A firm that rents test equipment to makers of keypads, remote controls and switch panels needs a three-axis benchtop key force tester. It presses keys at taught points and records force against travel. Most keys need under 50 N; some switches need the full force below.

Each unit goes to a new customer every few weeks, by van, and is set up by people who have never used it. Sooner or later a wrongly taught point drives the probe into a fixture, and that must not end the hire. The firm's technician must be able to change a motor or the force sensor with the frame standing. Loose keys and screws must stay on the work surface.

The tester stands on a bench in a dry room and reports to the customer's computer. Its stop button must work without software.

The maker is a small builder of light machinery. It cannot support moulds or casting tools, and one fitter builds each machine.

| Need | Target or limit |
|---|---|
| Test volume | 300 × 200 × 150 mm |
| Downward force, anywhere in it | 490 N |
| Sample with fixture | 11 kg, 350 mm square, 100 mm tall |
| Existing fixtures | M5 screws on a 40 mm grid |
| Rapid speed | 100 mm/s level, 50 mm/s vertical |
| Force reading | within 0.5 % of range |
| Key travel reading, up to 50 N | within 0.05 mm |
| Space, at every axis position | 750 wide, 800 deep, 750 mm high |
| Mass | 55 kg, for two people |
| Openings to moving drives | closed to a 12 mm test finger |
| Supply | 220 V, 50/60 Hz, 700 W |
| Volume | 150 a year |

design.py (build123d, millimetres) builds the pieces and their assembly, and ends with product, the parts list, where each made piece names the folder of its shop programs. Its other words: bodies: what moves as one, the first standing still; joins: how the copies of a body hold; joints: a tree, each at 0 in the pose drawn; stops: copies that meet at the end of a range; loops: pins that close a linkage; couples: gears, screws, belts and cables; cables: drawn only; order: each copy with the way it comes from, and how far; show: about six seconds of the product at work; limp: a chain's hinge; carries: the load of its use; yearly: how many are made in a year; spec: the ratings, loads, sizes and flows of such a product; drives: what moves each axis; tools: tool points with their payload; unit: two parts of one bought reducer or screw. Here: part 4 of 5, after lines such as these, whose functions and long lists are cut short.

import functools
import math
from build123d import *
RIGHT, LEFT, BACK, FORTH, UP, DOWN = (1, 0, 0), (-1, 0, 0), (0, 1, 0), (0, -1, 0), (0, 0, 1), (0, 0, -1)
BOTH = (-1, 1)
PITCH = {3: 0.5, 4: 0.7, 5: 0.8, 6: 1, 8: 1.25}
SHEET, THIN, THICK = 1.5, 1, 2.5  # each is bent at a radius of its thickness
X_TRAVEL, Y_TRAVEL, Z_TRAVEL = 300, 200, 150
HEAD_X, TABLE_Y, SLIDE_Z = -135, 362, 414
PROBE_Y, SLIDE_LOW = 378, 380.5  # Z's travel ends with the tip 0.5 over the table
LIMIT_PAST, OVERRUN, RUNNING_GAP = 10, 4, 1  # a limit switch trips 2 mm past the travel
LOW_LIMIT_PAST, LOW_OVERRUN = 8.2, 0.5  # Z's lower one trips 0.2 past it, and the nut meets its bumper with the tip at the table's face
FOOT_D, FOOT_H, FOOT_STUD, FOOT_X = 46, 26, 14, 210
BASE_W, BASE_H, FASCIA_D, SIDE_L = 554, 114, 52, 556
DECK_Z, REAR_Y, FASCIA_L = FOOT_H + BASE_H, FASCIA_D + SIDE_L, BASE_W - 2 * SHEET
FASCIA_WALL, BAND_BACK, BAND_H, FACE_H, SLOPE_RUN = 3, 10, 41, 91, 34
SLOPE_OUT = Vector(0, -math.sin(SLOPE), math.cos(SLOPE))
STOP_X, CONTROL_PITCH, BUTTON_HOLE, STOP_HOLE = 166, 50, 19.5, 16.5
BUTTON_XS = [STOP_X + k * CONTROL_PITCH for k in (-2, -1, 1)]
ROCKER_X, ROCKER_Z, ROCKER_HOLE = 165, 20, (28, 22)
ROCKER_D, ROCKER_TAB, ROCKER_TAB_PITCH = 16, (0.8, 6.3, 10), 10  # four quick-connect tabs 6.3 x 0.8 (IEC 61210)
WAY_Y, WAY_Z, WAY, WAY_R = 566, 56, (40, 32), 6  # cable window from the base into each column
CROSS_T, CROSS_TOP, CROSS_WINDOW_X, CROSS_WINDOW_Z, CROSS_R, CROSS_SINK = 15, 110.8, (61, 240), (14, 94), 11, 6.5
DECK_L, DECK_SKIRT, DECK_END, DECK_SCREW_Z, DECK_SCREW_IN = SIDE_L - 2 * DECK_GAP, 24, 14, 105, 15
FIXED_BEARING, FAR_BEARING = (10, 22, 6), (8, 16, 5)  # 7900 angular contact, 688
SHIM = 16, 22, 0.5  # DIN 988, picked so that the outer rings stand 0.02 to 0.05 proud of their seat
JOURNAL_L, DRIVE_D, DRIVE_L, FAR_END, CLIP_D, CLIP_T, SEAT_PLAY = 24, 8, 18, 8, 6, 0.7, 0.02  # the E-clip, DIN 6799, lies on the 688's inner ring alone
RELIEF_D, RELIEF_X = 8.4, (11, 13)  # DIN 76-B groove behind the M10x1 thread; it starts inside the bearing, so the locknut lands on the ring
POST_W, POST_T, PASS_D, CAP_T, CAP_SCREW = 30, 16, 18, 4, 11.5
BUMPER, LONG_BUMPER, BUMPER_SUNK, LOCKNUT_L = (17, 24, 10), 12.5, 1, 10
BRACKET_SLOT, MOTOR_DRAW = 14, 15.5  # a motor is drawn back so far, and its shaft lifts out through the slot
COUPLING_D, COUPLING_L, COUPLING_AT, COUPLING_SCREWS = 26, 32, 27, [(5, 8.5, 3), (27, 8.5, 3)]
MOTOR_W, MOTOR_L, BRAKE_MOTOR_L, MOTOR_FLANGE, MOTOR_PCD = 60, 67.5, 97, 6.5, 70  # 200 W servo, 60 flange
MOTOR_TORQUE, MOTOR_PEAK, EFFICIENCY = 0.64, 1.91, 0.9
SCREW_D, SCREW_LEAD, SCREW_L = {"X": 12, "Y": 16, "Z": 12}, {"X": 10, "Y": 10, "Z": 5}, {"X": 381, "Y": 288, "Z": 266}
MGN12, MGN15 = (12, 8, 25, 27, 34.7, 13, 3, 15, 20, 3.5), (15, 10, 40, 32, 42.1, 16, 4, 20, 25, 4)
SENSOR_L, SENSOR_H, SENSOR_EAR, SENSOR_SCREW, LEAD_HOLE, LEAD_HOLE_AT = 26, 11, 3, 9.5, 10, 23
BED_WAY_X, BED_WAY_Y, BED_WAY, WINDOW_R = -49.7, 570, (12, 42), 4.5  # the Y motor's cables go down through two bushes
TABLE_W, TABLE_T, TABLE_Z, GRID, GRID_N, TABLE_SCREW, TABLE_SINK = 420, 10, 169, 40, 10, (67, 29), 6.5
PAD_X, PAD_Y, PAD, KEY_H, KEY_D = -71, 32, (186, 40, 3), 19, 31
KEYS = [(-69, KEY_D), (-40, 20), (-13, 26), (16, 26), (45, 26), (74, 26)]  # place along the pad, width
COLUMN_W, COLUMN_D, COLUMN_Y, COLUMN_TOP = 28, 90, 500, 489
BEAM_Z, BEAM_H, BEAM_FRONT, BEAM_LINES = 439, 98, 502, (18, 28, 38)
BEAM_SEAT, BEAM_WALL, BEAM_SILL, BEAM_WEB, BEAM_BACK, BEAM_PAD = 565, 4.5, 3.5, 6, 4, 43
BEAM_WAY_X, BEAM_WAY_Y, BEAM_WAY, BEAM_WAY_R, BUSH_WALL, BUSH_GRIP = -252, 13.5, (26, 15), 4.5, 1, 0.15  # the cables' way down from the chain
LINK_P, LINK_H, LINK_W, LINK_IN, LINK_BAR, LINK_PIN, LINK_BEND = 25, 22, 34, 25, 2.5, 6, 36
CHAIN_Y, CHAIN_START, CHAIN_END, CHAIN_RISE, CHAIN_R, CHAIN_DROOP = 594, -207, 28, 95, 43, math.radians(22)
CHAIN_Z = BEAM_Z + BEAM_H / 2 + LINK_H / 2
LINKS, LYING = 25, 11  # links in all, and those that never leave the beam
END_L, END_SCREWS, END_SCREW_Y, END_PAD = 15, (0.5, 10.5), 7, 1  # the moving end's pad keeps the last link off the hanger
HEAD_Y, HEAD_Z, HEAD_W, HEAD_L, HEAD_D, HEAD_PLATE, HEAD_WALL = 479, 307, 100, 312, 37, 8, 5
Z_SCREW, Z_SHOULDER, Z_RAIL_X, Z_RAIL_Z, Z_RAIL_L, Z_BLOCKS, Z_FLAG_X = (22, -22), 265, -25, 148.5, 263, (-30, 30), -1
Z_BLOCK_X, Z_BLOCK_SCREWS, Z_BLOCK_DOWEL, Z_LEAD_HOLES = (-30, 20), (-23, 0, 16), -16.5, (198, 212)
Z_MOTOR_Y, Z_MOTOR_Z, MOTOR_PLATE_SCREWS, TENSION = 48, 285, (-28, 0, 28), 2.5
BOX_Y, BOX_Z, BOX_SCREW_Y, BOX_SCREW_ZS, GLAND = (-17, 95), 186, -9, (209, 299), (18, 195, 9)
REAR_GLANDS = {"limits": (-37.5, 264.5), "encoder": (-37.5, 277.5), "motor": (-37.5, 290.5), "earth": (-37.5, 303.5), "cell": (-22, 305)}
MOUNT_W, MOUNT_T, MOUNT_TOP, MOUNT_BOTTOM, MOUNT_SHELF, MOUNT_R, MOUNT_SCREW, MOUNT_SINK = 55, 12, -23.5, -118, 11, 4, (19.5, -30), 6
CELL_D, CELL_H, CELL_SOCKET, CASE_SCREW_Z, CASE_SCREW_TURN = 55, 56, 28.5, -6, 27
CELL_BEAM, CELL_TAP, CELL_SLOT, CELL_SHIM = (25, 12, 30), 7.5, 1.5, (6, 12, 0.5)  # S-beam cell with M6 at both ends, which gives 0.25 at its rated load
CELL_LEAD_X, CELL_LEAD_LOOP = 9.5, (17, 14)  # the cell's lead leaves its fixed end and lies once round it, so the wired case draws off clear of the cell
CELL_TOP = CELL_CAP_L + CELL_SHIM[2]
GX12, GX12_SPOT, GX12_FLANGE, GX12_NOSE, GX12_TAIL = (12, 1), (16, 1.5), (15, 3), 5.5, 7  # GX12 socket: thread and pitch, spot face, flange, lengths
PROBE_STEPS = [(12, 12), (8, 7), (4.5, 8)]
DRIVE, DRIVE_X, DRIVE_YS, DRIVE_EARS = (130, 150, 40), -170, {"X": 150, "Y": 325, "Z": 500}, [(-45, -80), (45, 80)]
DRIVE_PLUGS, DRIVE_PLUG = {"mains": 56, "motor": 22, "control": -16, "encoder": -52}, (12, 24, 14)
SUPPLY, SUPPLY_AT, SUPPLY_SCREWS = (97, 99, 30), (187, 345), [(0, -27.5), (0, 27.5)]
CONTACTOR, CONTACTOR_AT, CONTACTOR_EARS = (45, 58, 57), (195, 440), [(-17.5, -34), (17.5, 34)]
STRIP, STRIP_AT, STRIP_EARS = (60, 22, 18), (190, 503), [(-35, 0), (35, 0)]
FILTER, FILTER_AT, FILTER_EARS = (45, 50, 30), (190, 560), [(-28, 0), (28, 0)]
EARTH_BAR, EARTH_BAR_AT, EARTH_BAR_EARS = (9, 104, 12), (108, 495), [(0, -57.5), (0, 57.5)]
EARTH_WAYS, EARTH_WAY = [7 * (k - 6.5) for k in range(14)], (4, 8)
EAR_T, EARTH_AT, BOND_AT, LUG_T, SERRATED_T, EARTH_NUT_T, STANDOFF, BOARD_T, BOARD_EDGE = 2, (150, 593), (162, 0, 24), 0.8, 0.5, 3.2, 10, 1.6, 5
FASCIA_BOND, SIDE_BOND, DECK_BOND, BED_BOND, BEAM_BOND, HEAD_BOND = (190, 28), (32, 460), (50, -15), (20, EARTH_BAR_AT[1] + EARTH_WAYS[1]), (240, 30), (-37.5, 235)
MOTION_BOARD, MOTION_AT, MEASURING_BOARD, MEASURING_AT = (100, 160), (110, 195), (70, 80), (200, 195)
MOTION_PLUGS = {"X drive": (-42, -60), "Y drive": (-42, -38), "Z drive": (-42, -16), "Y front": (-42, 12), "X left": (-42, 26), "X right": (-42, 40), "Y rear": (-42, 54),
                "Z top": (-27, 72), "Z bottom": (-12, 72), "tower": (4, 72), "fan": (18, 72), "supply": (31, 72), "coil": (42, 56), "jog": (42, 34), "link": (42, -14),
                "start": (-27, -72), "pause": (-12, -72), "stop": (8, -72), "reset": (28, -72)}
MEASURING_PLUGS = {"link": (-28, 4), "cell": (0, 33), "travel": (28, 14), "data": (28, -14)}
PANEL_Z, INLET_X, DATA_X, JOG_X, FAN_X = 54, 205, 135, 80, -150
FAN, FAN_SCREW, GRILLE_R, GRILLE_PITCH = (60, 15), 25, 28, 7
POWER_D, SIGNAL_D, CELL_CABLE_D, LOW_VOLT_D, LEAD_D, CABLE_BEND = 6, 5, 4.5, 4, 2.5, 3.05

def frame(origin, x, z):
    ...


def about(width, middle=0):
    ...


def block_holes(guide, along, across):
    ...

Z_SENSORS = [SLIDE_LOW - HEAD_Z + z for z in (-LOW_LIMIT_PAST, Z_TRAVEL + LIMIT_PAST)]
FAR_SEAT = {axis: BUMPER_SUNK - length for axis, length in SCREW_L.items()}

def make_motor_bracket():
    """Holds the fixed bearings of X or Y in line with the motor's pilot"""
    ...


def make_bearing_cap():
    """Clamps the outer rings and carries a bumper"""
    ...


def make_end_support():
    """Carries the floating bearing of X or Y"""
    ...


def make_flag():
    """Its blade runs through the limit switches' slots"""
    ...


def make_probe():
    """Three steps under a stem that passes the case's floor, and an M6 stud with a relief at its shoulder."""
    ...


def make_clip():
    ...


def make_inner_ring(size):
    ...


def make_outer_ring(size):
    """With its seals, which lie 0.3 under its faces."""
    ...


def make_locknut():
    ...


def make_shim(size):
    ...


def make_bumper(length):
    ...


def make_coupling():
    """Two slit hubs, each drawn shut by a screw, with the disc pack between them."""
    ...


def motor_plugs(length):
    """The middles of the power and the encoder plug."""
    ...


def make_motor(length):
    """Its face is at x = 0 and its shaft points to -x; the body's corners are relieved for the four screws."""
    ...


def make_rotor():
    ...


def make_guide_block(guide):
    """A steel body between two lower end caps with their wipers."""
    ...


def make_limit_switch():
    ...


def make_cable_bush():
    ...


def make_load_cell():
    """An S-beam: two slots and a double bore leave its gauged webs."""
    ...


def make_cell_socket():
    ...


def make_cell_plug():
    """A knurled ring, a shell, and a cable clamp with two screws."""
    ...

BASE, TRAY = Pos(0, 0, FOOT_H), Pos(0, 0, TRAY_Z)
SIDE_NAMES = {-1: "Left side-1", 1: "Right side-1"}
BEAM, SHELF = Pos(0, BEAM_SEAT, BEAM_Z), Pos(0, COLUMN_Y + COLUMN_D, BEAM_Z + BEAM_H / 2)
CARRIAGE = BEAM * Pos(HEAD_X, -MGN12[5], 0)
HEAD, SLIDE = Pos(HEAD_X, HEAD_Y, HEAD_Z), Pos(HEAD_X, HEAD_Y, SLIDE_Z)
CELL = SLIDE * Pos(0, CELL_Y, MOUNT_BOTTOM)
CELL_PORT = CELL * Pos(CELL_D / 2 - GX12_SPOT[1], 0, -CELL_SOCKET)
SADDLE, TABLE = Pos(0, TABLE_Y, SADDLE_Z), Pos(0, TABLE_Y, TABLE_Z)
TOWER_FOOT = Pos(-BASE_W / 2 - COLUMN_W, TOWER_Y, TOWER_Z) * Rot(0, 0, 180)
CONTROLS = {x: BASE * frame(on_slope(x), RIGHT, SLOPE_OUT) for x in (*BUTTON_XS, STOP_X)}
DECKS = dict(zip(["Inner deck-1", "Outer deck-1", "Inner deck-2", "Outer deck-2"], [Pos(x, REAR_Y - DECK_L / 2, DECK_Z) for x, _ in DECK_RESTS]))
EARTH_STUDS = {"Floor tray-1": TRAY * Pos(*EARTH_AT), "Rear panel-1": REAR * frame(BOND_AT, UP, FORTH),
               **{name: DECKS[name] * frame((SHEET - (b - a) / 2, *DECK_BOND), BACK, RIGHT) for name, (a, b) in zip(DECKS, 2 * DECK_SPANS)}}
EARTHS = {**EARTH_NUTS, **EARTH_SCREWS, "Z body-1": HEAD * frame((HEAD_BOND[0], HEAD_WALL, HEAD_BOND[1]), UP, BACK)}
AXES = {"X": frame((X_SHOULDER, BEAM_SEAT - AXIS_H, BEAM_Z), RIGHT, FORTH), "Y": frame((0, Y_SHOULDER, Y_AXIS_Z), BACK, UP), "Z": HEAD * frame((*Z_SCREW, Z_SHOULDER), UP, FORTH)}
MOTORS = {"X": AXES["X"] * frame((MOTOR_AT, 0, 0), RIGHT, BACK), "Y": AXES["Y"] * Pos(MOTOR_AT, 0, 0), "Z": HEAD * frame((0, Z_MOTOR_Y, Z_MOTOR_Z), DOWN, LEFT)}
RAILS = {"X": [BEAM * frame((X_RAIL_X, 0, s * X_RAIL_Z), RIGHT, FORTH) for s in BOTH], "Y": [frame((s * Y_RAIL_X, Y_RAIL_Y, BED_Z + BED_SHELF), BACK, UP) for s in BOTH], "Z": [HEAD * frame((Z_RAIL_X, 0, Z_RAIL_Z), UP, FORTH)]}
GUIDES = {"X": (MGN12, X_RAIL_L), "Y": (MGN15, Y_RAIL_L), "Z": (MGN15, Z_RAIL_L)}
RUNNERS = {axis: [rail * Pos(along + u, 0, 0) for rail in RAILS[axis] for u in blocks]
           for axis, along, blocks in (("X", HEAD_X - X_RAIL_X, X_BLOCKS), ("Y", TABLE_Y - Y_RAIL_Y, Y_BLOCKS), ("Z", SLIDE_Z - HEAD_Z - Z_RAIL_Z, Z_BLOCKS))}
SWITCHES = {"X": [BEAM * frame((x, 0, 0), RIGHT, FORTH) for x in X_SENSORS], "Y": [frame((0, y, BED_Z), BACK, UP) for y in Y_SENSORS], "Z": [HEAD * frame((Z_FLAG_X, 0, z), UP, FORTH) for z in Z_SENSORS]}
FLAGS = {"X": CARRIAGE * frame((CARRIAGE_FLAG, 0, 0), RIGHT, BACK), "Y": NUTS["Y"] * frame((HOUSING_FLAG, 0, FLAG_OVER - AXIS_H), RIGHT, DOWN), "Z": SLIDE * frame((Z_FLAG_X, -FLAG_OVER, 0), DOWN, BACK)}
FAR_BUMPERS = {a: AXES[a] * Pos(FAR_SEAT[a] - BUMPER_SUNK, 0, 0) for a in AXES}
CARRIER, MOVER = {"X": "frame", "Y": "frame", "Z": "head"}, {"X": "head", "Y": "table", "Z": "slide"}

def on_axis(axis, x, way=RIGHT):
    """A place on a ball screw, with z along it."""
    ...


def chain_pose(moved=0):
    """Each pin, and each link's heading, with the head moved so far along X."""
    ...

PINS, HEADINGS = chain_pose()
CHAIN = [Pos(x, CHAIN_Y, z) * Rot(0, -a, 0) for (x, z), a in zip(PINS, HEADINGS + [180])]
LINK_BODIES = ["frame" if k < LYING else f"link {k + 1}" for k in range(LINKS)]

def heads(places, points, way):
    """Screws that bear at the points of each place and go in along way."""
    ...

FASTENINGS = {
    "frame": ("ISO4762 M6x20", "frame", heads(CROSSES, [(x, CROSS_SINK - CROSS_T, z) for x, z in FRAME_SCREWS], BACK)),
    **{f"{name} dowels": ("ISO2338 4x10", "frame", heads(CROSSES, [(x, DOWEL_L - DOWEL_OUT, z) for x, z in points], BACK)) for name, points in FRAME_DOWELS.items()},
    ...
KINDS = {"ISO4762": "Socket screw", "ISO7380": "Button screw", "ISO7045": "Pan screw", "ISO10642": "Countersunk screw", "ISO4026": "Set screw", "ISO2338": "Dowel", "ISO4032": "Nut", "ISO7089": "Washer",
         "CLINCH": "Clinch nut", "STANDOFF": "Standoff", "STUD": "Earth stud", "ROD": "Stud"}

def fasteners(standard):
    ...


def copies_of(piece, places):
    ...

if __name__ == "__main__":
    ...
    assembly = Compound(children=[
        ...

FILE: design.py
        CELL * Pos(0, 0, -CELL_TOP) * make_shim(CELL_SHIM),  # Cell shim-1
        CELL * Pos(0, 0, -CELL_TOP) * make_load_cell(),  # Load cell-1
        CELL_PORT * make_cell_socket(),  # Cell socket-1
        CELL_PORT * Pos(GX12_FLANGE[1], 0, 0) * make_cell_plug(),  # Cell plug-1
        CELL * Pos(0, 0, -CELL_H) * make_probe(),  # Probe-1

        *copies_of(make_guide_block(MGN15), RUNNERS["Y"] + RUNNERS["Z"]),  # Guide block
        *copies_of(make_motor_bracket(), [AXES[a] for a in "XY"]),  # Motor bracket
        *copies_of(make_end_support(), [AXES[a] * Pos(FAR_SEAT[a], 0, 0) for a in "XY"]),  # End support
        *copies_of(make_motor(MOTOR_L), [MOTORS[a] for a in "XY"]),  # Motor
        *copies_of(make_rotor(), [MOTORS[a] for a in "XY"]),  # Motor rotor
        *copies_of(make_coupling(), [AXES[a] * Pos(COUPLING_AT, 0, 0) for a in "XY"]),  # Coupling
        *copies_of(make_bearing_cap(), AXES.values()),  # Bearing cap
        *copies_of(make_outer_ring(FIXED_BEARING), [on_axis(a, k * FIXED_BEARING[2]) for a in AXES for k in (0, 1)]),  # Fixed bearing outer ring
        *copies_of(make_inner_ring(FIXED_BEARING), [on_axis(a, k * FIXED_BEARING[2]) for a in AXES for k in (0, 1)]),  # Fixed bearing inner ring
        *copies_of(make_shim(SHIM), [on_axis(a, 2 * FIXED_BEARING[2]) for a in AXES]),  # Shim
        *copies_of(make_locknut(), [AXES[a] * Pos(2 * FIXED_BEARING[2], 0, 0) for a in AXES]),  # Locknut
        *copies_of(make_outer_ring(FAR_BEARING), [on_axis(a, -SCREW_L[a], LEFT) for a in AXES]),  # Floating bearing outer ring
        *copies_of(make_inner_ring(FAR_BEARING), [on_axis(a, -SCREW_L[a], LEFT) for a in AXES]),  # Floating bearing inner ring
        *copies_of(make_clip(), [AXES[a] * frame((-SCREW_L[a] - FAR_BEARING[2], 0, 0), DOWN, LEFT) for a in AXES]),  # Circlip
        *copies_of(make_bumper(BUMPER[2]), [*(AXES[a] * Pos(BUMPER_SUNK - CAP_T, 0, 0) * Rot(0, 0, 180) for a in AXES), FAR_BUMPERS["X"], FAR_BUMPERS["Y"]]),  # Bumper
        FAR_BUMPERS["Z"] * make_bumper(LONG_BUMPER),  # Long bumper-1
        *copies_of(make_limit_switch(), [p for a in AXES for p in SWITCHES[a]]),  # Limit switch
        *copies_of(make_cable_bush(), [p * Pos(-LEAD_HOLE_AT, 0, 0) for a in "XY" for p in SWITCHES[a]] + heads(HEAD, [(Z_FLAG_X, 0, z) for z in Z_LEAD_HOLES], BACK)),  # Cable bush
        *copies_of(make_flag(), FLAGS.values()),  # Flag

        *fasteners("ISO4762 M3x8"),  # Socket screw M3x8
        *fasteners("ISO4762 M3x10"),  # Socket screw M3x10
        *fasteners("ISO4762 M3x25"),  # Socket screw M3x25
        *fasteners("ISO4762 M4x12"),  # Socket screw M4x12
        *fasteners("ISO4762 M4x16"),  # Socket screw M4x16
        *fasteners("ISO4762 M4x20"),  # Socket screw M4x20
        *fasteners("ISO4762 M4x25"),  # Socket screw M4x25
        *fasteners("ISO4762 M4x30"),  # Socket screw M4x30
        *fasteners("ISO4762 M5x16"),  # Socket screw M5x16
        *fasteners("ISO4762 M5x20"),  # Socket screw M5x20
        *fasteners("ISO4762 M5x25"),  # Socket screw M5x25
        *fasteners("ISO4762 M6x16"),  # Socket screw M6x16
        *fasteners("ISO4762 M6x20"),  # Socket screw M6x20
        *fasteners("ISO7380 M3x6"),  # Button screw M3x6
        *fasteners("ISO7380 M3x8"),  # Button screw M3x8
        *fasteners("ISO7380 M3x16"),  # Button screw M3x16
        *fasteners("ISO7380 M3x20"),  # Button screw M3x20
        *fasteners("ISO7380 M4x6"),  # Button screw M4x6
        *fasteners("ISO7380 M4x8"),  # Button screw M4x8
        *fasteners("ISO7380 M4x10"),  # Button screw M4x10
        *fasteners("ISO7380 M4x20"),  # Button screw M4x20
        *fasteners("ISO7045 M3x8"),  # Pan screw M3x8
        *fasteners("ISO7045 M4x10"),  # Pan screw M4x10
        *fasteners("ISO10642 M3x8"),  # Countersunk screw M3x8
        *fasteners("ISO10642 M5x16"),  # Countersunk screw M5x16
        *fasteners("ISO10642 M8x20"),  # Countersunk screw M8x20
        *fasteners("ISO4026 M4x6"),  # Set screw M4x6
        *fasteners("ISO4026 M5x6"),  # Set screw M5x6
        *fasteners("ISO2338 4x10"),  # Dowel 4x10
        *fasteners("ROD M6x12"),  # Stud M6x12
        *fasteners("ISO4032 M4"),  # Nut M4
        *fasteners("ISO7089 M4"),  # Washer M4
        *fasteners("CLINCH M3"),  # Clinch nut M3
        *fasteners("CLINCH M4"),  # Clinch nut M4
        *fasteners("STANDOFF M3x10"),  # Standoff M3x10
        *fasteners("STUD M4x12"),  # Earth stud M4x12
    ])


# Names of copies
def piece_name(standard):
    return " ".join((KINDS[standard.split()[0]], standard.split()[1]))


def held(use, side=0):
    """The copies of one entry of FASTENINGS, or only those at the left (-1) or right (1)."""
    standard, _, places = FASTENINGS[use]
    before = sum(len(p) for name, _, p in list(FASTENINGS.values())[:list(FASTENINGS).index(use)] if name == standard)
    return [f"{piece_name(standard)}-{before + k + 1}" for k, place in enumerate(places) if side * place.position.X >= 0]


def several(piece, first, last=None):
    return [f"{piece}-{k}" for k in range(first, (last or first) + 1)]


def of_axis(axis, piece, each=1):
    """That axis's copies of a piece which the axes share."""
    k = "XYZ".index(axis) * each
    return several(piece, k + 1, k + each)


def carried(body):
    return [name for use, (_, on, _) in FASTENINGS.items() if on == body for name in held(use)]


def turning(axis):
    return [f"{axis} ball screw-1", *of_axis(axis, "Fixed bearing inner ring", 2), *of_axis(axis, "Floating bearing inner ring"), *of_axis(axis, "Locknut"), *of_axis(axis, "Circlip")]


RUNNER_COPIES = {"X": several("Small guide block", 1, 4), "Y": several("Guide block", 1, 4), "Z": several("Guide block", 5, 6)}
LAMPS = {"Green": "#0b8a2c", "Amber": "#ee8208", "Red": "#c41626"}
FAR_HOUSINGS = {"X": "End support-1", "Y": "End support-2", "Z": "Bottom plate-1"}
END_BUMPERS = {"X": ("Bumper-4", "Bumper-1"), "Y": ("Bumper-5", "Bumper-2"), "Z": ("Long bumper-1", "Bumper-3")}
GROMMETS = several("Grommet", 1, len(REAR_GLANDS))
FIXED_HOUSINGS = {"X": "Motor bracket-1", "Y": "Motor bracket-2", "Z": "Z bearing block-1"}


# Steps of assembly
def put(names, way=UP, travel=100):
    return {"put": [names] if isinstance(names, str) else names, "from": [round(v, 4) for v in Vector(way)], "travel": travel}


def first(*names):
    return {"put": list(names)}


def group(name, steps, way, travel):
    return [{"group": name, "steps": steps}, put("@" + name, way, travel)]


def led_in(name, steps, *path, **more):
    """A group that reaches its place in several moves, listed from the place outward."""
    return [{"group": name, "steps": steps}, {"put": ["@" + name], "path": [list(move) for move in path], **more}]


def fasten(*uses, travel=70, flip=1, side=0):
    """A step for each direction that these fasteners come from."""
    steps = []
    for use in uses:
        ways = {}
        for name, place in zip(held(use), FASTENINGS[use][2]):
            if name in held(use, side):
                ways.setdefault(tuple(round(flip * v, 4) + 0 for v in Plane(place).z_dir), []).append(name)
        steps += [put(names, way, travel) for way, names in ways.items()]
    return steps


def bearing(kind, k):
    return [f"{kind} bearing outer ring-{k}", f"{kind} bearing inner ring-{k}"]


def axis_steps(axis):
    """The groups that each axis is built from, by name."""
    plane, k = Plane(AXES[axis]), "XYZ".index(axis) + 1
    along, up = plane.x_dir, plane.z_dir
    flag_way = Plane(FLAGS[axis]).z_dir
    return {
        "guides": [put(several(f"{axis} rail", 1, len(RAILS[axis])), up), *fasten(f"{axis} rails"), put(of_axis(axis, "Limit switch", 2), up), *fasten(f"{axis} switches"), put(of_axis(axis, "Cable bush", 2), up)],
        "blocks": [put(RUNNER_COPIES[axis], -along, 400)],
        "fixed": group(f"{axis} fixed end", [first(FIXED_HOUSINGS[axis]), put(f"Shim-{k}", -along, 30), put(bearing("Fixed", 2 * k), -along, 30), put(bearing("Fixed", 2 * k - 1), -along, 30), put(f"Bearing cap-{k}", -along, 20), *fasten(f"{axis} cap"),
                                             put(END_BUMPERS[axis][1], -along, 20)], up, 100),
        "flag": [put(f"Flag-{k}", flag_way, 30), *fasten(f"{axis} flag")],
        "screw": [*group(f"{axis} ball screw", [first(f"{axis} ball screw-1", f"{axis} ball nut-1"), put(bearing("Floating", k), -along, 20), put(f"Circlip-{k}", up, 20)], -along, 520), *fasten(f"{axis} nut"), put(f"Locknut-{k}", along, 160)],
        "far": group(f"{axis} far end", [first(FAR_HOUSINGS[axis]), put(END_BUMPERS[axis][0], along, 20)], -along, 160),
        "coupling": [put(f"Coupling-{k}", along, 160)],
        "motor": [{"put": [f"Motor-{k}", f"Motor rotor-{k}"], "path": [[round(v, 4) for v in move] for move in (along * MOTOR_DRAW, up * 100)]}, *fasten(f"{axis} motor", f"{axis} coupling", travel=100)] if axis != "Z" else []}


def earth_steps(name):
    k, way = list(EARTHS).index(name) + 1, Plane(EARTHS[name]).z_dir
    stud = fasten(f"{name} stud", flip=-1) if name in EARTH_STUDS else []
    return [*stud, put(f"Serrated washer-{k}", way, 15), put(f"Earth lug-{k}", way, 15), *fasten(f"{name} earth", travel=20)]


def deck_steps(name, tilt, aside):
    """A deck pan with its nuts and its earth: it is hooked on at the front and let down on its rear pin."""
    k = list(DECKS).index(name)
    steps = [first(name), put(held("deck nuts")[2 * k:2 * k + 2], FORTH, 20), *earth_steps(name)]
    path = [(0, 4.5, 0), *[(aside, 0, 0)] * bool(aside), (0, 0, 26), (0, 600, 0)]
    return led_in(name, steps, *path, turn={"at": [0, FASCIA_D, FOOT_H + DECK_SCREW_Z], "axis": list(RIGHT), "angle": tilt})


def side_steps(s, *more):
    name = SIDE_NAMES[s]
    steps = [first(name), *fasten("side dowels", "column dowels", side=s), put(f"Side bush-{BOTH.index(s) + 1}", (-s, 0, 0), 20), *earth_steps(name), *more]
    return led_in(name, steps, (0, 10, 0), (100 * s, 0, 0))


X_STEPS, Y_STEPS, Z_STEPS = (axis_steps(a) for a in "XYZ")
ORDER = [
    first("Y bed-1"), *fasten("bed dowels"), put("Bed bush-1", UP, 30), put("Bed bush-2", DOWN, 30), *earth_steps("Y bed-1"),
    *Y_STEPS["guides"], *Y_STEPS["blocks"], *fasten("Y bracket dowels"), *Y_STEPS["fixed"], *fasten("Y bracket"),
    *group("saddle", [first("Nut housing-1"), *Y_STEPS["flag"], put("Saddle-1"), *fasten("nut housing")], UP, 100), *fasten("Y blocks"),
    *Y_STEPS["screw"], *Y_STEPS["far"], *fasten("Y support"), *Y_STEPS["coupling"], put(several("Cover post", 1, 4)), *fasten("cover posts"),
    *group("front member", [first("Cross member-1"), *fasten("deck pins", travel=20)], FORTH, 100), *side_steps(-1), *side_steps(1, put(several("Cable clip", 1, 2), LEFT, 40)),
    *group("rear member", [first("Cross member-2"), *fasten("deck rests", travel=20)], BACK, 100), *fasten("frame"), *Y_STEPS["motor"],
    *group("fascia", [first("Fascia-1"), *fasten("fascia stud"), *earth_steps("Fascia-1"), put(several("Button", 1, 3), SLOPE_OUT, 50), put(several("Button nut", 1, 3), -SLOPE_OUT, 30), put("Stop disc-1", SLOPE_OUT, 20), put(["Stop switch-1", "Stop knob-1"], SLOPE_OUT, 50),
                      put("Panel nut-1", -SLOPE_OUT, 30), put(["Mains switch-1", "Rocker-1"], FORTH, 40), put("Fascia cap-1", LEFT), put("Fascia cap-2", RIGHT), *fasten("fascia caps")], FORTH, 100), *fasten("fascia"),
    *group("tray", [first("Floor tray-1"), *fasten("tray nuts"), *fasten("board posts", flip=-1), *earth_steps("Floor tray-1"), *earth_steps("Earth bar-1"),
                    put([*several("Servo drive", 1, 3), "Contactor-1", "Terminal strip-1", "Earth bar-1", "Mains filter-1", "Power supply-1", "Motion board-1", "Measuring board-1"]), *fasten("electrics", "supply", "boards")], DOWN, 120),
    *fasten("tray"), put(several("Foot", 1, 4), DOWN, 40),

    *led_in("gantry", [
        first("Beam-1"), *earth_steps("Beam-1"), *X_STEPS["guides"], *X_STEPS["blocks"], *fasten("X bracket dowels"), *X_STEPS["fixed"], *fasten("X bracket"),
        *group("carriage", [first("X carriage-1"), *fasten("arm dowels"), *X_STEPS["flag"]], FORTH, 100), *fasten("X blocks"),
        *X_STEPS["screw"], *X_STEPS["far"], *fasten("X support"), *X_STEPS["coupling"], *X_STEPS["motor"],
        *group("upper arm", [first("X arm-1"), *fasten("head dowels")], FORTH, 100), put("X arm-2", FORTH), *fasten("arms", "beam dowels"),
        *group("left column", [first("Left column-1"), put("Column bush-1", RIGHT, 20)], LEFT, 100), *fasten("beam", side=-1), put("X cover-1", FORTH), *fasten("X cover", side=-1),
        *group("head", [
            first("Z body-1"), *earth_steps("Z body-1"), *Z_STEPS["guides"], *fasten("Z block dowel", flip=-1), *Z_STEPS["fixed"], *fasten("Z block"),
            *group("Z motor", [first("Brake motor-1", "Brake motor rotor-1"), put("Motor pulley-1"), *fasten("motor pulley"), put("Motor plate-1"), *fasten("Z motor", "Z motor washers", "Z motor nuts", travel=110)], BACK, 100),
            *fasten("motor plate")], FORTH, 100), *fasten("head"),
        *Z_STEPS["blocks"], *group("Z carriage", [first("Z carriage-1"), *Z_STEPS["flag"]], FORTH, 100), *fasten("Z blocks"),
        *Z_STEPS["screw"], *Z_STEPS["far"], *fasten("bottom plate"), put("Screw pulley-1"), *fasten("screw pulley"),
        {"put": ["Belt-1"], "in_place": "wound"}, put("Top plate-1"), *fasten("top plate"),  # the belt is hung round the motor pulley, and with the motor slid forward it slips down over the screw pulley's open end
        *group("box", [first("Motor box-1"), *fasten("box nuts", travel=20), *group("hanger", [first("Chain hanger-1"), *fasten("hanger nuts", travel=10)], BACK, 50), *fasten("hanger")], BACK, 150),
        *fasten("box", "box back"), put("Cord grip-1", RIGHT, 20), put(GROMMETS, BACK, 20), *group("shelf", [first("Chain shelf-1"), *fasten("shelf nuts")], BACK, 50), *fasten("shelf"),
        put("Fixed chain end-1", UP, 40), *fasten("fixed end", travel=30), put("Moving chain end-1", UP, 40), *fasten("moving end"),
        *({"put": [link], "in_place": "opened"} for link in several("Chain link", 1, LINKS)), put("Edge bush-1", UP, 20), {"put": several("Cable tie", 1, 2), "in_place": "tied"},
        put("Box cover-1", UP, 140), *fasten("box cover", "box lip"),
        put("Tower foot-1", LEFT), *fasten("tower", travel=50), put("Tower stem-1", FORTH, 40), *fasten("swivel"), *(put(f"{name} lamp-1", UP, 20) for name in LAMPS), put("Tie screw-1", UP, 150),
        put("Z cover-1", FORTH), *fasten("Z cover")], (-10, 0, 0), (0, 0, 200)), *fasten("columns", side=-1),
    *group("right column", [first("Right column-1"), put("Edge strip-1", LEFT, 20)], RIGHT, 100), *fasten("columns", "beam", "X cover", side=1), put(several("Column cap", 1, 2)), *fasten("column caps"),
    # The base is wired from above while it is open; then the inner decks slide in under the saddle, and the outer ones close it.
    *deck_steps("Inner deck-1", 1, -20), *deck_steps("Inner deck-2", 1, 20), *deck_steps("Outer deck-1", 1.5, 0), *deck_steps("Outer deck-2", 1.5, 0),
    *group("rear panel", [first("Rear panel-1"), *fasten("inlet nuts"), *earth_steps("Rear panel-1"), put(["Mains inlet-1", "Jog socket-1"], BACK), *fasten("inlet"),
                          put(["Data socket-1", "Panel nut-2", "Fan-1"], FORTH), put(several("Jack post", 1, 2), BACK, 20), *fasten("fan", "fan nuts")], BACK, 100),
    *fasten("rear panel", "decks"),
    put("Y cover-1", BACK, 600), put("Y end plate-1", FORTH), put("Y end plate-2", BACK), *fasten("Y cover", "Y end plates"),
    *group("table", [first("Table-1"), put(several("Long rim", 1, 2)), put(several("Short rim", 1, 2)), *fasten("rims", "grid plugs")], FORTH, 500), *fasten("table"),
    put(several("Clamp", 1, 2), UP, 40), *fasten("clamps", travel=40), put("Slide plate-1", FORTH), *fasten("slide plate"),
    *group("sensor", [first("Cell cap-1"), *fasten("cell stud", flip=-1), put("Cell shim-1", DOWN), put("Load cell-1", DOWN),
                      *group("case", [first("Cell case-1"), put("Cell socket-1", RIGHT)], DOWN, 60), *fasten("cell case"),
                      put("Probe-1", DOWN), put("Cell bracket-1"), *fasten("cell"), put("Cell plug-1", RIGHT)], FORTH, 150), *fasten("cell bracket"),
    put("Keypad-1", UP, 12)]

# Cable ways, inside the base, the columns, the beam and the motor box
FLOOR_RUN, PLUG_RUN, LANE_RUN, CROSS_RUN, DECK_RUN = 9, SHEET + DRIVE[2] / 2, 34, 43, 82  # heights at which cables pass under the Y bed and the decks
PLUG_X, BOARD_TOP, COLUMN_LANES = DRIVE_X + DRIVE[0] / 2 + DRIVE_PLUG[0], STANDOFF + BOARD_T, (286.5, 292.5, 298.3)


def route(place, *points, body="frame"):
    """Corners of a cable's way; a point with a second triple has its direction given."""
    at = lambda p: (place * Pos(p)).position
    return [(body, at(p[:3]), (at(p[3:]) - at((0, 0, 0))).normalized() if p[3:] else None) for p in points]


def cable(d, *ways, finish="black rubber"):
    """Runs straight from corner to corner, and rounds each at three diameters."""
    corners, through = [c for part in ways for c in part], []
    for k, (body, at, heading) in enumerate(corners):
        legs = [(b[1] - a[1]).normalized() for a, b in zip(corners[max(k - 1, 0):], corners[max(k, 1):k + 2])]
        if heading is not None or len(legs) == 1:
            through.append((body, at, legs[0] if heading is None else heading))
        else:
            cut = CABLE_BEND * d * math.tan(math.radians(legs[0].get_angle(legs[1])) / 2)
            through += [(body, at - legs[0] * cut, legs[0]), (body, at + legs[1] * cut, legs[1])]
    return {"d": d, "finish": finish, "through": [[body, [round(v, 2) for v in at], [round(v, 4) for v in heading]] for body, at, heading in through]}


def to_drive(axis, plug, x, z):
    """From a lane at x and z into a plug of that axis's drive."""
    y = DRIVE_YS[axis] + DRIVE_PLUGS[plug]
    return route(BASE, (x, y, z), *([(PLUG_X + 8, y, PLUG_RUN)] if z != PLUG_RUN else []), (PLUG_X, y, PLUG_RUN))


def down_to_drive(axis, plug, x, z):
    return route(BASE, (x, DRIVE_YS[axis] + DRIVE_PLUGS[plug], z)) + to_drive(axis, plug, x, PLUG_RUN)


def to_board(plug, z, at=MOTION_AT, plugs=MOTION_PLUGS):
    x, y = at[0] + plugs[plug][0], at[1] + plugs[plug][1]
    return route(BASE, (x, y, z), (x, y, BOARD_TOP))


def to_measuring(plug, z):
    return to_board(plug, z, MEASURING_AT, MEASURING_PLUGS)


def under_bed(x, y0, y1, z):
    """Forward over the drives, and to the right under the Y bed."""
    return route(BASE, (x, y0, z), (x, y1, z), (PLUG_X - 8, y1, z), (PLUG_X + 27, y1, CROSS_RUN))


def hook(plug, y):
    return route(BASE, (MOTION_AT[0] + MOTION_PLUGS[plug][0], y, CROSS_RUN)) + to_board(plug, CROSS_RUN)


def from_head(across_chain, layer, y):
    """Through the chain, in its outer (1) or inner (2) layer, into the beam and down the left column."""
    inward, x = 7 * layer - 10.5, -COLUMN_LANES[layer]
    links = [(LINK_BODIES[k], k) for k in range(LINKS - 1, LYING - 2, -1)] + [("frame", 0)]
    drop, level = BEAM_WAY_X + 4 - 7 * layer, CHAIN_Z + inward
    return [*(point for body, k in links for point in route(CHAIN[k], (LINK_P / 2, across_chain, inward, *LEFT), body=body)),
            *route(Pos(), (CHAIN_START - END_L - 9, CHAIN_Y + across_chain, level), (drop, y, level), (drop, y, BEAM_Z + 2 + 7 * layer), (x, y, BEAM_Z + 2 + 7 * layer)), *route(BASE, (x, y, 69 - 7 * layer))]


def in_box(across_chain, layer, gland, *points):
    """From a part of the head, out through a grommet in the motor box's back, to the chain's moving end."""
    y, z = CHAIN_Y + across_chain - HEAD_Y, CHAIN_Z + CHAIN_RISE - HEAD_Z + 10.5 - 7 * layer
    rise = [(CHAIN_END - END_L - 9, y, z)] if gland[1] != z else []
    return route(HEAD, *points, (gland[0], y, gland[1]), *rise, (CHAIN_END - END_L / 2, y, z, *RIGHT), body="head")


def z_motor_lead(k, d, y, lane):
    """The power (0) or encoder (1) cable of the Z motor."""
    plug, (along, across, _) = ("motor", "encoder")[k], motor_plugs(BRAKE_MOTOR_L)[k]
    gland, z = REAR_GLANDS[plug], 62 - 7 * k
    start = (gland[0], Z_MOTOR_Y - across, Z_MOTOR_Z - along + 8), (gland[0], Z_MOTOR_Y - across, gland[1])
    return cable(d, in_box(-1.5, k + 1, gland, *start), from_head(-1.5, k + 1, y), route(BASE, (lane, y, z)), down_to_drive("Z", plug, lane, z))


def switch_lead(axis, k, depth):
    """From a limit switch through the hole beside it."""
    return route(SWITCHES[axis][k], (-SENSOR_L / 2, 0, SENSOR_EAR / 2), (-LEAD_HOLE_AT - 2, 0, SENSOR_EAR / 2), (-LEAD_HOLE_AT - 2, 0, -depth))


def z_switch_lead(k, across_chain, y):
    s, plug = BOTH[k], ("Z bottom", "Z top")[k]
    z, rise, x = Z_LEAD_HOLES[k] - 2 * s, 226 + 4 * k, -211 - 4 * k
    gland = REAR_GLANDS["limits"][0] + 1.3 * s, REAR_GLANDS["limits"][1]
    inside = [(Z_FLAG_X, -SENSOR_EAR / 2, Z_SENSORS[k] - s * SENSOR_L / 2), (Z_FLAG_X, -SENSOR_EAR / 2, z), (Z_FLAG_X, 14, z), (41 + 3 * k, 14, z + 8), (41 + 3 * k, 84, rise), (gland[0], 84, rise), (gland[0], 84, gland[1])]
    return cable(LEAD_D, in_box(across_chain, 2, gland, *inside), from_head(across_chain, 2, y), under_bed(x, y, 287 - 4 * k, 55), hook(plug, 287 - 4 * k))


def x_switch_lead(k):
    plug, y = ("X left", "X right")[k], 581.3 + 3 * k
    out = MOTION_AT[1] + MOTION_PLUGS[plug][1]
    return cable(LEAD_D, switch_lead("X", k, y - BEAM_SEAT), route(Pos(), (-COLUMN_LANES[0], y, BEAM_Z), (-COLUMN_LANES[0], y, BEAM_Z - BEAM_H)), route(BASE, (-COLUMN_LANES[0], 560 + 4 * k, 200), (-COLUMN_LANES[0], 560 + 4 * k, 68)),
                 under_bed(-240 + 4 * k, 560 + 4 * k, out, 68), to_board(plug, CROSS_RUN))


def motor_lead(axis, k, d, lane):
    """The power (0) or encoder (1) cable of the X or Y motor."""
    x, y, z = motor_plugs(MOTOR_L)[k]
    plug = (MOTORS[axis] * Pos(x, y, z)).position
    if axis == "X":
        low = WAY_Y - 4 - 9 * k
        start = route(Pos(), (plug.X + 8, plug.Y, plug.Z), (COLUMN_LANES[1], plug.Y, plug.Z), (COLUMN_LANES[1], plug.Y, BEAM_Z - BEAM_H)) + route(BASE, (COLUMN_LANES[1], low, 200), (COLUMN_LANES[1], low, 64), (128, low, 64), (88, low, LANE_RUN), (lane, low, LANE_RUN))
    else:
        start = route(Pos(), (plug.X - 7, plug.Y, plug.Z), (BED_WAY_X, plug.Y, plug.Z)) + route(BASE, (BED_WAY_X, plug.Y, LANE_RUN), *[(lane, plug.Y - 25, LANE_RUN)] * k)
    return cable(d, start, to_drive(axis, ("motor", "encoder")[k], lane, LANE_RUN))


def control_cable(axis, lane):
    y = MOTION_AT[1] + MOTION_PLUGS[f"{axis} drive"][1]
    return cable(SIGNAL_D, to_board(f"{axis} drive", 38)[::-1], route(BASE, (44, y, 38), (22, y, PLUG_RUN), *[(lane, y, PLUG_RUN)] * (axis != "X")), to_drive(axis, "control", lane, PLUG_RUN), finish="grey rubber")


def mains_loop(axis):
    """From the Y drive's mains plug on to a neighbour's."""
    s = 1 if DRIVE_YS[axis] > DRIVE_YS["Y"] else -1
    y0, y1, x = DRIVE_YS["Y"] + DRIVE_PLUGS["mains"] + 8 * s, DRIVE_YS[axis] + DRIVE_PLUGS["mains"], PLUG_X + 19
    return cable(POWER_D, route(BASE, (PLUG_X, y0, PLUG_RUN), (x, y0, PLUG_RUN), (x, y0 + 21 * s, FLOOR_RUN), (x, y1 - 21 * s, FLOOR_RUN)), to_drive(axis, "mains", x, PLUG_RUN))


def panel_lead(plug, x, length):
    end = (CONTROLS[x] * Pos(0, 0, -length - 15)).position
    return cable(LOW_VOLT_D, route(CONTROLS[x], (0, 0, -length), (0, 0, -length - 15)), route(Pos(), (end.X, end.Y + 30, end.Z)), to_board(plug, end.Z - FOOT_H), finish="grey rubber")


def bridge(d, start, end, z, **finish):
    """Up from one terminal, across at z and down to another."""
    return cable(d, route(BASE, start, (*start[:2], z), (*end[:2], z), end), **finish)


def terminal(at, x, y, z):
    return at[0] + x, at[1] + y, SHEET + z


def earth_lead(way, z, *ways):
    """Along these ways, then at the height z to its own hole in the earth bar; from the left it dips under the Y bed."""
    x, y = ways[-1][-1][1].X, EARTH_BAR_AT[1] + EARTH_WAYS[way]
    run = [(x, y, z), *[(PLUG_X + 7, y, z), (PLUG_X + 7, y, CROSS_RUN)] * (x < PLUG_X)]
    return cable(LEAD_D, *ways, route(BASE, *run, (EARTH_BAR_AT[0], y, run[-1][2]), terminal(EARTH_BAR_AT, 0, EARTH_WAYS[way], EARTH_BAR[2] - EARTH_WAY[1])), **EARTH)


def from_lug(name, *lengths):
    """The end of that piece's lug, and corners so far on in line with it."""
    return route(EARTHS[name], *((16 + length, 0, 2.5) for length in (0, *lengths)), body=FASTENINGS[f"{name} earth"][1])


def deck_earth(name, way):
    """It runs rearward from its stud, so that the deck can be drawn back and lifted before the nut is undone."""
    lug = from_lug(name, 10)
    return earth_lead(way, DECK_RUN, lug, route(BASE, (lug[-1][1].X, lug[-1][1].Y + 24, DECK_RUN)))


def side_earth(name, way, z):
    return earth_lead(way, z, from_lug(name, from_lug(name)[0][1].Y - EARTH_BAR_AT[1] - EARTH_WAYS[way]))


INLET_Y, SOCKET_Y, ROCKER_Y, EARTH = REAR_Y + CROSS_T + SHEET - 24, REAR_Y + CROSS_T + SHEET - 10, BAND_BACK + ROCKER_D + ROCKER_TAB[2], {"finish": "#5a9a28 plastic"}
FILTER_IN, FILTER_OUT = (terminal(FILTER_AT, INLET_X - FILTER_AT[0], y, FILTER[2]) for y in (15, -18))
STRIP_IN, STRIP_EARTH = terminal(STRIP_AT, -15, 6, 12), terminal(STRIP_AT, -25, EARTH_BAR_AT[1] + EARTH_WAYS[7] - STRIP_AT[1], 12)
CELL_GLAND, EARTH_GLAND = (REAR_GLANDS["cell"][0] - 0.5, REAR_GLANDS["cell"][1]), REAR_GLANDS["earth"]
TRAVEL_X, TRAVEL_Y = MEASURING_AT[0] + MEASURING_PLUGS["travel"][0], DRIVE_YS["Z"] + DRIVE_PLUGS["control"] + 7
CELL_LOOP = [*route(CELL, (CELL_D / 2 + 28.5, 0, -CELL_SOCKET, *RIGHT), (103, 7, -3, 0.7, 0.15, 0.72), body="slide"),
             *route(HEAD, (88, -14, 168, -0.72, 0.5, 0.48), (HEAD_W / 2 + 2 * SHEET, *GLAND[:2], *LEFT), body="head")]
CELL_LEAD = [(CELL_LEAD_X, CELL_BEAM[1] / 2), (CELL_LEAD_X, CELL_LEAD_LOOP[1]), *((-CELL_LEAD_LOOP[0], -s * CELL_LEAD_LOOP[1]) for s in BOTH), (CELL_BEAM[0] / 2, -CELL_LEAD_LOOP[1])]
CABLES = [
    # From the head: Z motor with brake, Z encoder, load cell, Z limits
    z_motor_lead(0, POWER_D, 581.4, -68), z_motor_lead(1, SIGNAL_D, 580, -77),
    cable(CELL_CABLE_D, CELL_LOOP, in_box(-9.7, 1, CELL_GLAND, (36, *GLAND[:2]), (36, 76, GLAND[1]), (36, 76, CELL_GLAND[1]), (CELL_GLAND[0], 76, CELL_GLAND[1])), from_head(-9.7, 1, 573.3), under_bed(-190, 573.3, 304, 62),
          route(BASE, (MEASURING_AT[0], 304, CROSS_RUN)), to_measuring("cell", CROSS_RUN)),
    cable(LEAD_D, route(CELL, *((x, y, -CELL_SOCKET) for x, y in CELL_LEAD), body="slide"), route(CELL_PORT, (-GX12_TAIL, 0, 0), body="slide")),
    z_switch_lead(0, -7.5, 575.8), z_switch_lead(1, -10.5, 573),
    # From the gantry and the Y bed
    motor_lead("X", 0, POWER_D, -34), motor_lead("X", 1, SIGNAL_D, -26), motor_lead("Y", 0, POWER_D, BED_WAY_X), motor_lead("Y", 1, SIGNAL_D, -43), x_switch_lead(0), x_switch_lead(1),
    cable(LEAD_D, switch_lead("Y", 0, 14), to_board("Y front", 41)),
    cable(LEAD_D, switch_lead("Y", 1, 20), route(BASE, (0, MOTION_AT[1] + MOTION_PLUGS["Y rear"][1], 35)), to_board("Y rear", 35)),
    cable(LOW_VOLT_D, route(TOWER_FOOT, (10, 0, 0), (COLUMN_LANES[1] - BASE_W / 2 - COLUMN_W, 0, 0)), route(BASE, (-COLUMN_LANES[1], 553, 62)), under_bed(-200, 553, 292, 62), hook("tower", 292)),
    # Control
    control_cable("X", -8), control_cable("Y", -8), control_cable("Z", 0),
    cable(SIGNAL_D, route(BASE, (PLUG_X, TRAVEL_Y, PLUG_RUN), (8, TRAVEL_Y, PLUG_RUN), (8, 285, PLUG_RUN), (TRAVEL_X, 285, PLUG_RUN), (TRAVEL_X, 240, 38)), to_measuring("travel", 38), finish="grey rubber"),
    *(panel_lead(plug, x, 26) for plug, x in zip(("start", "pause", "reset"), BUTTON_XS)), panel_lead("stop", STOP_X, 27.5),
    cable(LEAD_D, route(BASE, (FAN_X + FAN[0] / 2, REAR_Y + 4, 72)), under_bed(FAN_X + 38, REAR_Y + 4, 297, 72), hook("fan", 297)),
    cable(SIGNAL_D, route(BASE, (JOG_X, SOCKET_Y, PANEL_Z), (JOG_X, 520, PANEL_Z), (95, 470, 76)), to_board("jog", 76), finish="grey rubber"),
    cable(SIGNAL_D, route(BASE, (DATA_X, SOCKET_Y, PANEL_Z), (DATA_X, 520, PANEL_Z), (150, 470, 84)), to_measuring("data", 84), finish="grey rubber"),
    cable(LOW_VOLT_D, to_board("link", 38)[::-1], to_measuring("link", 38), finish="grey rubber"),
    cable(LOW_VOLT_D, route(BASE, terminal(SUPPLY_AT, -30, 43, 18), terminal(SUPPLY_AT, -30, 43, 50)), to_board("supply", SHEET + 50), finish="red rubber"),
    cable(LOW_VOLT_D, route(BASE, terminal(CONTACTOR_AT, 5, -22, 40), terminal(CONTACTOR_AT, 5, -22, 58)), to_board("coil", SHEET + 58), finish="red rubber"),
    # Mains
    cable(POWER_D, route(BASE, (INLET_X, INLET_Y, PANEL_Z), (*FILTER_IN[:2], PANEL_Z), FILTER_IN)),
    cable(POWER_D, route(BASE, FILTER_OUT, (*FILTER_OUT[:2], PANEL_Z), (266, FILTER_OUT[1], PANEL_Z), (266, 140, PANEL_Z), (ROCKER_X + 5, 65, ROCKER_Z), (ROCKER_X + 5, ROCKER_Y, ROCKER_Z))),
    cable(POWER_D, route(BASE, (ROCKER_X - 5, ROCKER_Y, ROCKER_Z), (ROCKER_X - 5, 70, ROCKER_Z), (259.5, 146, PANEL_Z), (259.5, STRIP_IN[1], PANEL_Z), (*STRIP_IN[:2], PANEL_Z), STRIP_IN)),
    bridge(POWER_D, terminal(STRIP_AT, -5, -6, 12), terminal(CONTACTOR_AT, -10, 20, 40), 61),
    bridge(SIGNAL_D, terminal(STRIP_AT, 25, -6, 12), terminal(SUPPLY_AT, 28, 43, 18), 68),
    cable(POWER_D, route(BASE, terminal(CONTACTOR_AT, -15, -22, 40), terminal(CONTACTOR_AT, -15, -22, 60), terminal(CONTACTOR_AT, -55, -22, 60), (75, DRIVE_YS["Y"] + DRIVE_PLUGS["mains"], FLOOR_RUN)), to_drive("Y", "mains", -50, FLOOR_RUN)),
    mains_loop("X"), mains_loop("Z"),
    # Earth
    cable(LEAD_D, route(BASE, (INLET_X - 5, INLET_Y, PANEL_Z - 8), (INLET_X - 5, EARTH_AT[1] - 1, PANEL_Z - 8), terminal(EARTH_AT, 50, 0, 2.5), terminal(EARTH_AT, 16, 0, 2.5)), **EARTH),
    earth_lead(13, 30, from_lug("Earth bar-1", 10), route(BASE, terminal(EARTH_BAR_AT, 16, EARTH_WAYS[13], 7))),
    earth_lead(12, 49, from_lug("Rear panel-1", 9)), earth_lead(7, 40, route(BASE, STRIP_EARTH)),
    deck_earth("Outer deck-2", 0), deck_earth("Inner deck-2", 2), deck_earth("Inner deck-1", 3), deck_earth("Outer deck-1", 6),
    side_earth("Left side-1", 4, DECK_RUN), side_earth("Right side-1", 5, 30),
    cable(LEAD_D, from_lug("Y bed-1", EARTH_BAR_AT[0] - BED_BOND[0] - 16), route(BASE, terminal(EARTH_BAR_AT, 0, EARTH_WAYS[1], EARTH_BAR[2] - EARTH_WAY[1])), **EARTH),
    earth_lead(10, 48.5, from_lug("Fascia-1", 10), route(EARTHS["Fascia-1"], (32, 3, 27)), route(BASE, (228, 70, 30), (263, 150, 40), (263, 175, 48.5))),
    earth_lead(11, 46, from_lug("Beam-1", 5), route(BEAM, (274, -8, 25), (COLUMN_LANES[2], -8, 25)), route(BASE, (COLUMN_LANES[2], BEAM_SEAT - 8, 46), (245, BEAM_SEAT - 8, 46))),
    earth_lead(9, 62, from_lug("Z body-1"), in_box(-5.95, 1, EARTH_GLAND, (HEAD_BOND[0], HEAD_WALL + 2.5, EARTH_GLAND[1])), from_head(-5.95, 1, 576.9), route(BASE, (-170, 576.9, 62)))]


def x_run(start, end, seconds, **others):
    """X in short steps, with the chain rolling along."""
    count, moves = math.ceil(abs(end - start) / 8), []
    for k in range(1, count + 1):
        x = start + (end - start) * k / count
        now = chain_pose(x)[1]
        bends = {f"chain {j + 1}": round(now[j] - now[j - 1] - HEADINGS[j] + HEADINGS[j - 1], 3) for j in range(LYING, LINKS)}
        along = {joint: round(a + (b - a) * k / count, 2) for joint, (a, b) in others.items()}
        moves.append({"move": {"X": round(x, 3), **along, **bends}, "seconds": round(seconds / count, 3), "steady": True})
    return moves


KEY_Y = PROBE_Y - TABLE_Y - PAD_Y
KEY_Z = TABLE_Z + TABLE_T + KEY_H - (SLIDE_Z + MOUNT_BOTTOM - CELL_H - sum(step for _, step in PROBE_STEPS))
KEY_XS = [0, *(PAD_X + x - HEAD_X for x, _ in KEYS[1:3])]
X_END, Y_ENDS_AT, Z_END = X_TRAVEL / 2 - HEAD_X, about(Y_TRAVEL, PROBE_Y - TABLE_Y), SLIDE_LOW + Z_TRAVEL - SLIDE_Z
PRESS = [{"move": {"Z": KEY_Z}, "seconds": 0.35}, {"move": {"Z": 0}, "seconds": 0.25}]
SHOW = [{"move": {"Y": KEY_Y}, "seconds": 0.3}, *PRESS, *x_run(*KEY_XS[:2], 0.25), *PRESS, *x_run(*KEY_XS[1:], 0.25), *PRESS,
        *x_run(KEY_XS[2], X_END, 1.6, Y=(KEY_Y, Y_ENDS_AT[1]), Z=(0, Z_END)), {"move": {"Y": Y_ENDS_AT[0], "Z": 20}, "seconds": 1}, *x_run(X_END, 0, 1.6, Y=(Y_ENDS_AT[0], 0), Z=(20, 0))]

ANODISED, BRIGHT, GREY, DARK = "#cfd1d0 anodised aluminium", "aluminium", "#a3a6a5 paint", "black plastic"


def made(name, material, finish=ANODISED, **more):
    return {name: {"folder": name.lower().replace(" ", "_"), "material": material, "finish": finish, **more}}


def bought(name, what, material, finish, grams=None, **more):
    return {name: {"bought": what, "material": material, "finish": finish, **({"grams": grams} if grams else {}), **more}}


def thread(male, d, pitch, start, end):
    return {"male": male, "d": d, "pitch": pitch, "from": list(start), "to": list(end)}


def block_threads(guide):
    return [thread(False, 3, PITCH[3], (x, y, guide[5]), (x, y, guide[5] - guide[9])) for x, y in block_holes(guide, [0], [0])]


def screw_pieces(axis):
    what = f"ball screw {SCREW_D[axis]} x {SCREW_LEAD[axis]}, C7, {SCREW_L[axis] + FAR_END + JOURNAL_L + DRIVE_L} long, with preloaded flanged nut"
    return (bought(f"{axis} ball screw", what, "steel", "steel", threads=[thread(True, FIXED_BEARING[0], 1, (RELIEF_X[1], 0, 0), (JOURNAL_L, 0, 0))]) | bought(f"{axis} ball nut", what, "steel", "steel")
            | bought(f"{axis} rail", f"linear guide rail MGN{GUIDES[axis][0][0]}, {GUIDES[axis][1]} long, hardened and ground", "steel", "steel"))


def slide(axis, at, way, low, travel, under=OVERRUN):
    return [{"name": axis, "type": "slide", "on": CARRIER[axis], "moves": MOVER[axis], "at": list(at), "axis": list(way), "range": [low - under, low + travel + OVERRUN]},
            {"name": f"{axis} screw", "type": "hinge", "on": CARRIER[axis], "moves": f"{axis} screw", "at": list(AXES[axis].position), "axis": list(way)}]


def drive(axis, motor, rotor, speed, brake=False):
    thrust = math.tau * EFFICIENCY / (SCREW_LEAD[axis] / 1000)
    return {"joint": axis, "by": [motor, rotor], "rated": int(MOTOR_TORQUE * thrust), "peak": int(MOTOR_PEAK * thrust), "speed": speed, "brake": brake}


SLIDES = [slide("X", CARRIAGE.position, RIGHT, -X_TRAVEL / 2 - HEAD_X, X_TRAVEL), slide("Y", SADDLE.position, BACK, PROBE_Y - Y_TRAVEL / 2 - TABLE_Y, Y_TRAVEL),
          slide("Z", (SLIDE * Pos(Z_RAIL_X, -MGN15[1], 0)).position, UP, SLIDE_LOW - SLIDE_Z, Z_TRAVEL, LOW_OVERRUN)]
EXTRUDED, PLATE, FOLDED = "aluminium 6063-T6", "aluminium 6061-T6", "aluminium 5052-H32"
MOTOR_NAME = "AC servo motor 200 W 220 V, 0.64 N m, 60 flange, 17-bit encoder"
TOWER_NAME, CHAIN_NAME = "signal tower base 24 V 3 W for LED tiers, on its stem", "drag chain 17 x 25, pitch 25, R38"
STOP_NAME, ROCKER_NAME = "emergency stop switch 16 mm, 2 NC, 250 V 5 A", "rocker switch KCD4, two poles, 250 V 16 A"
PROBE_TIP = (CELL * Pos(0, 0, -CELL_H - sum(step for _, step in PROBE_STEPS))).position

product = {
    "name": "Three-axis benchtop key force tester",
    "yearly": 150,
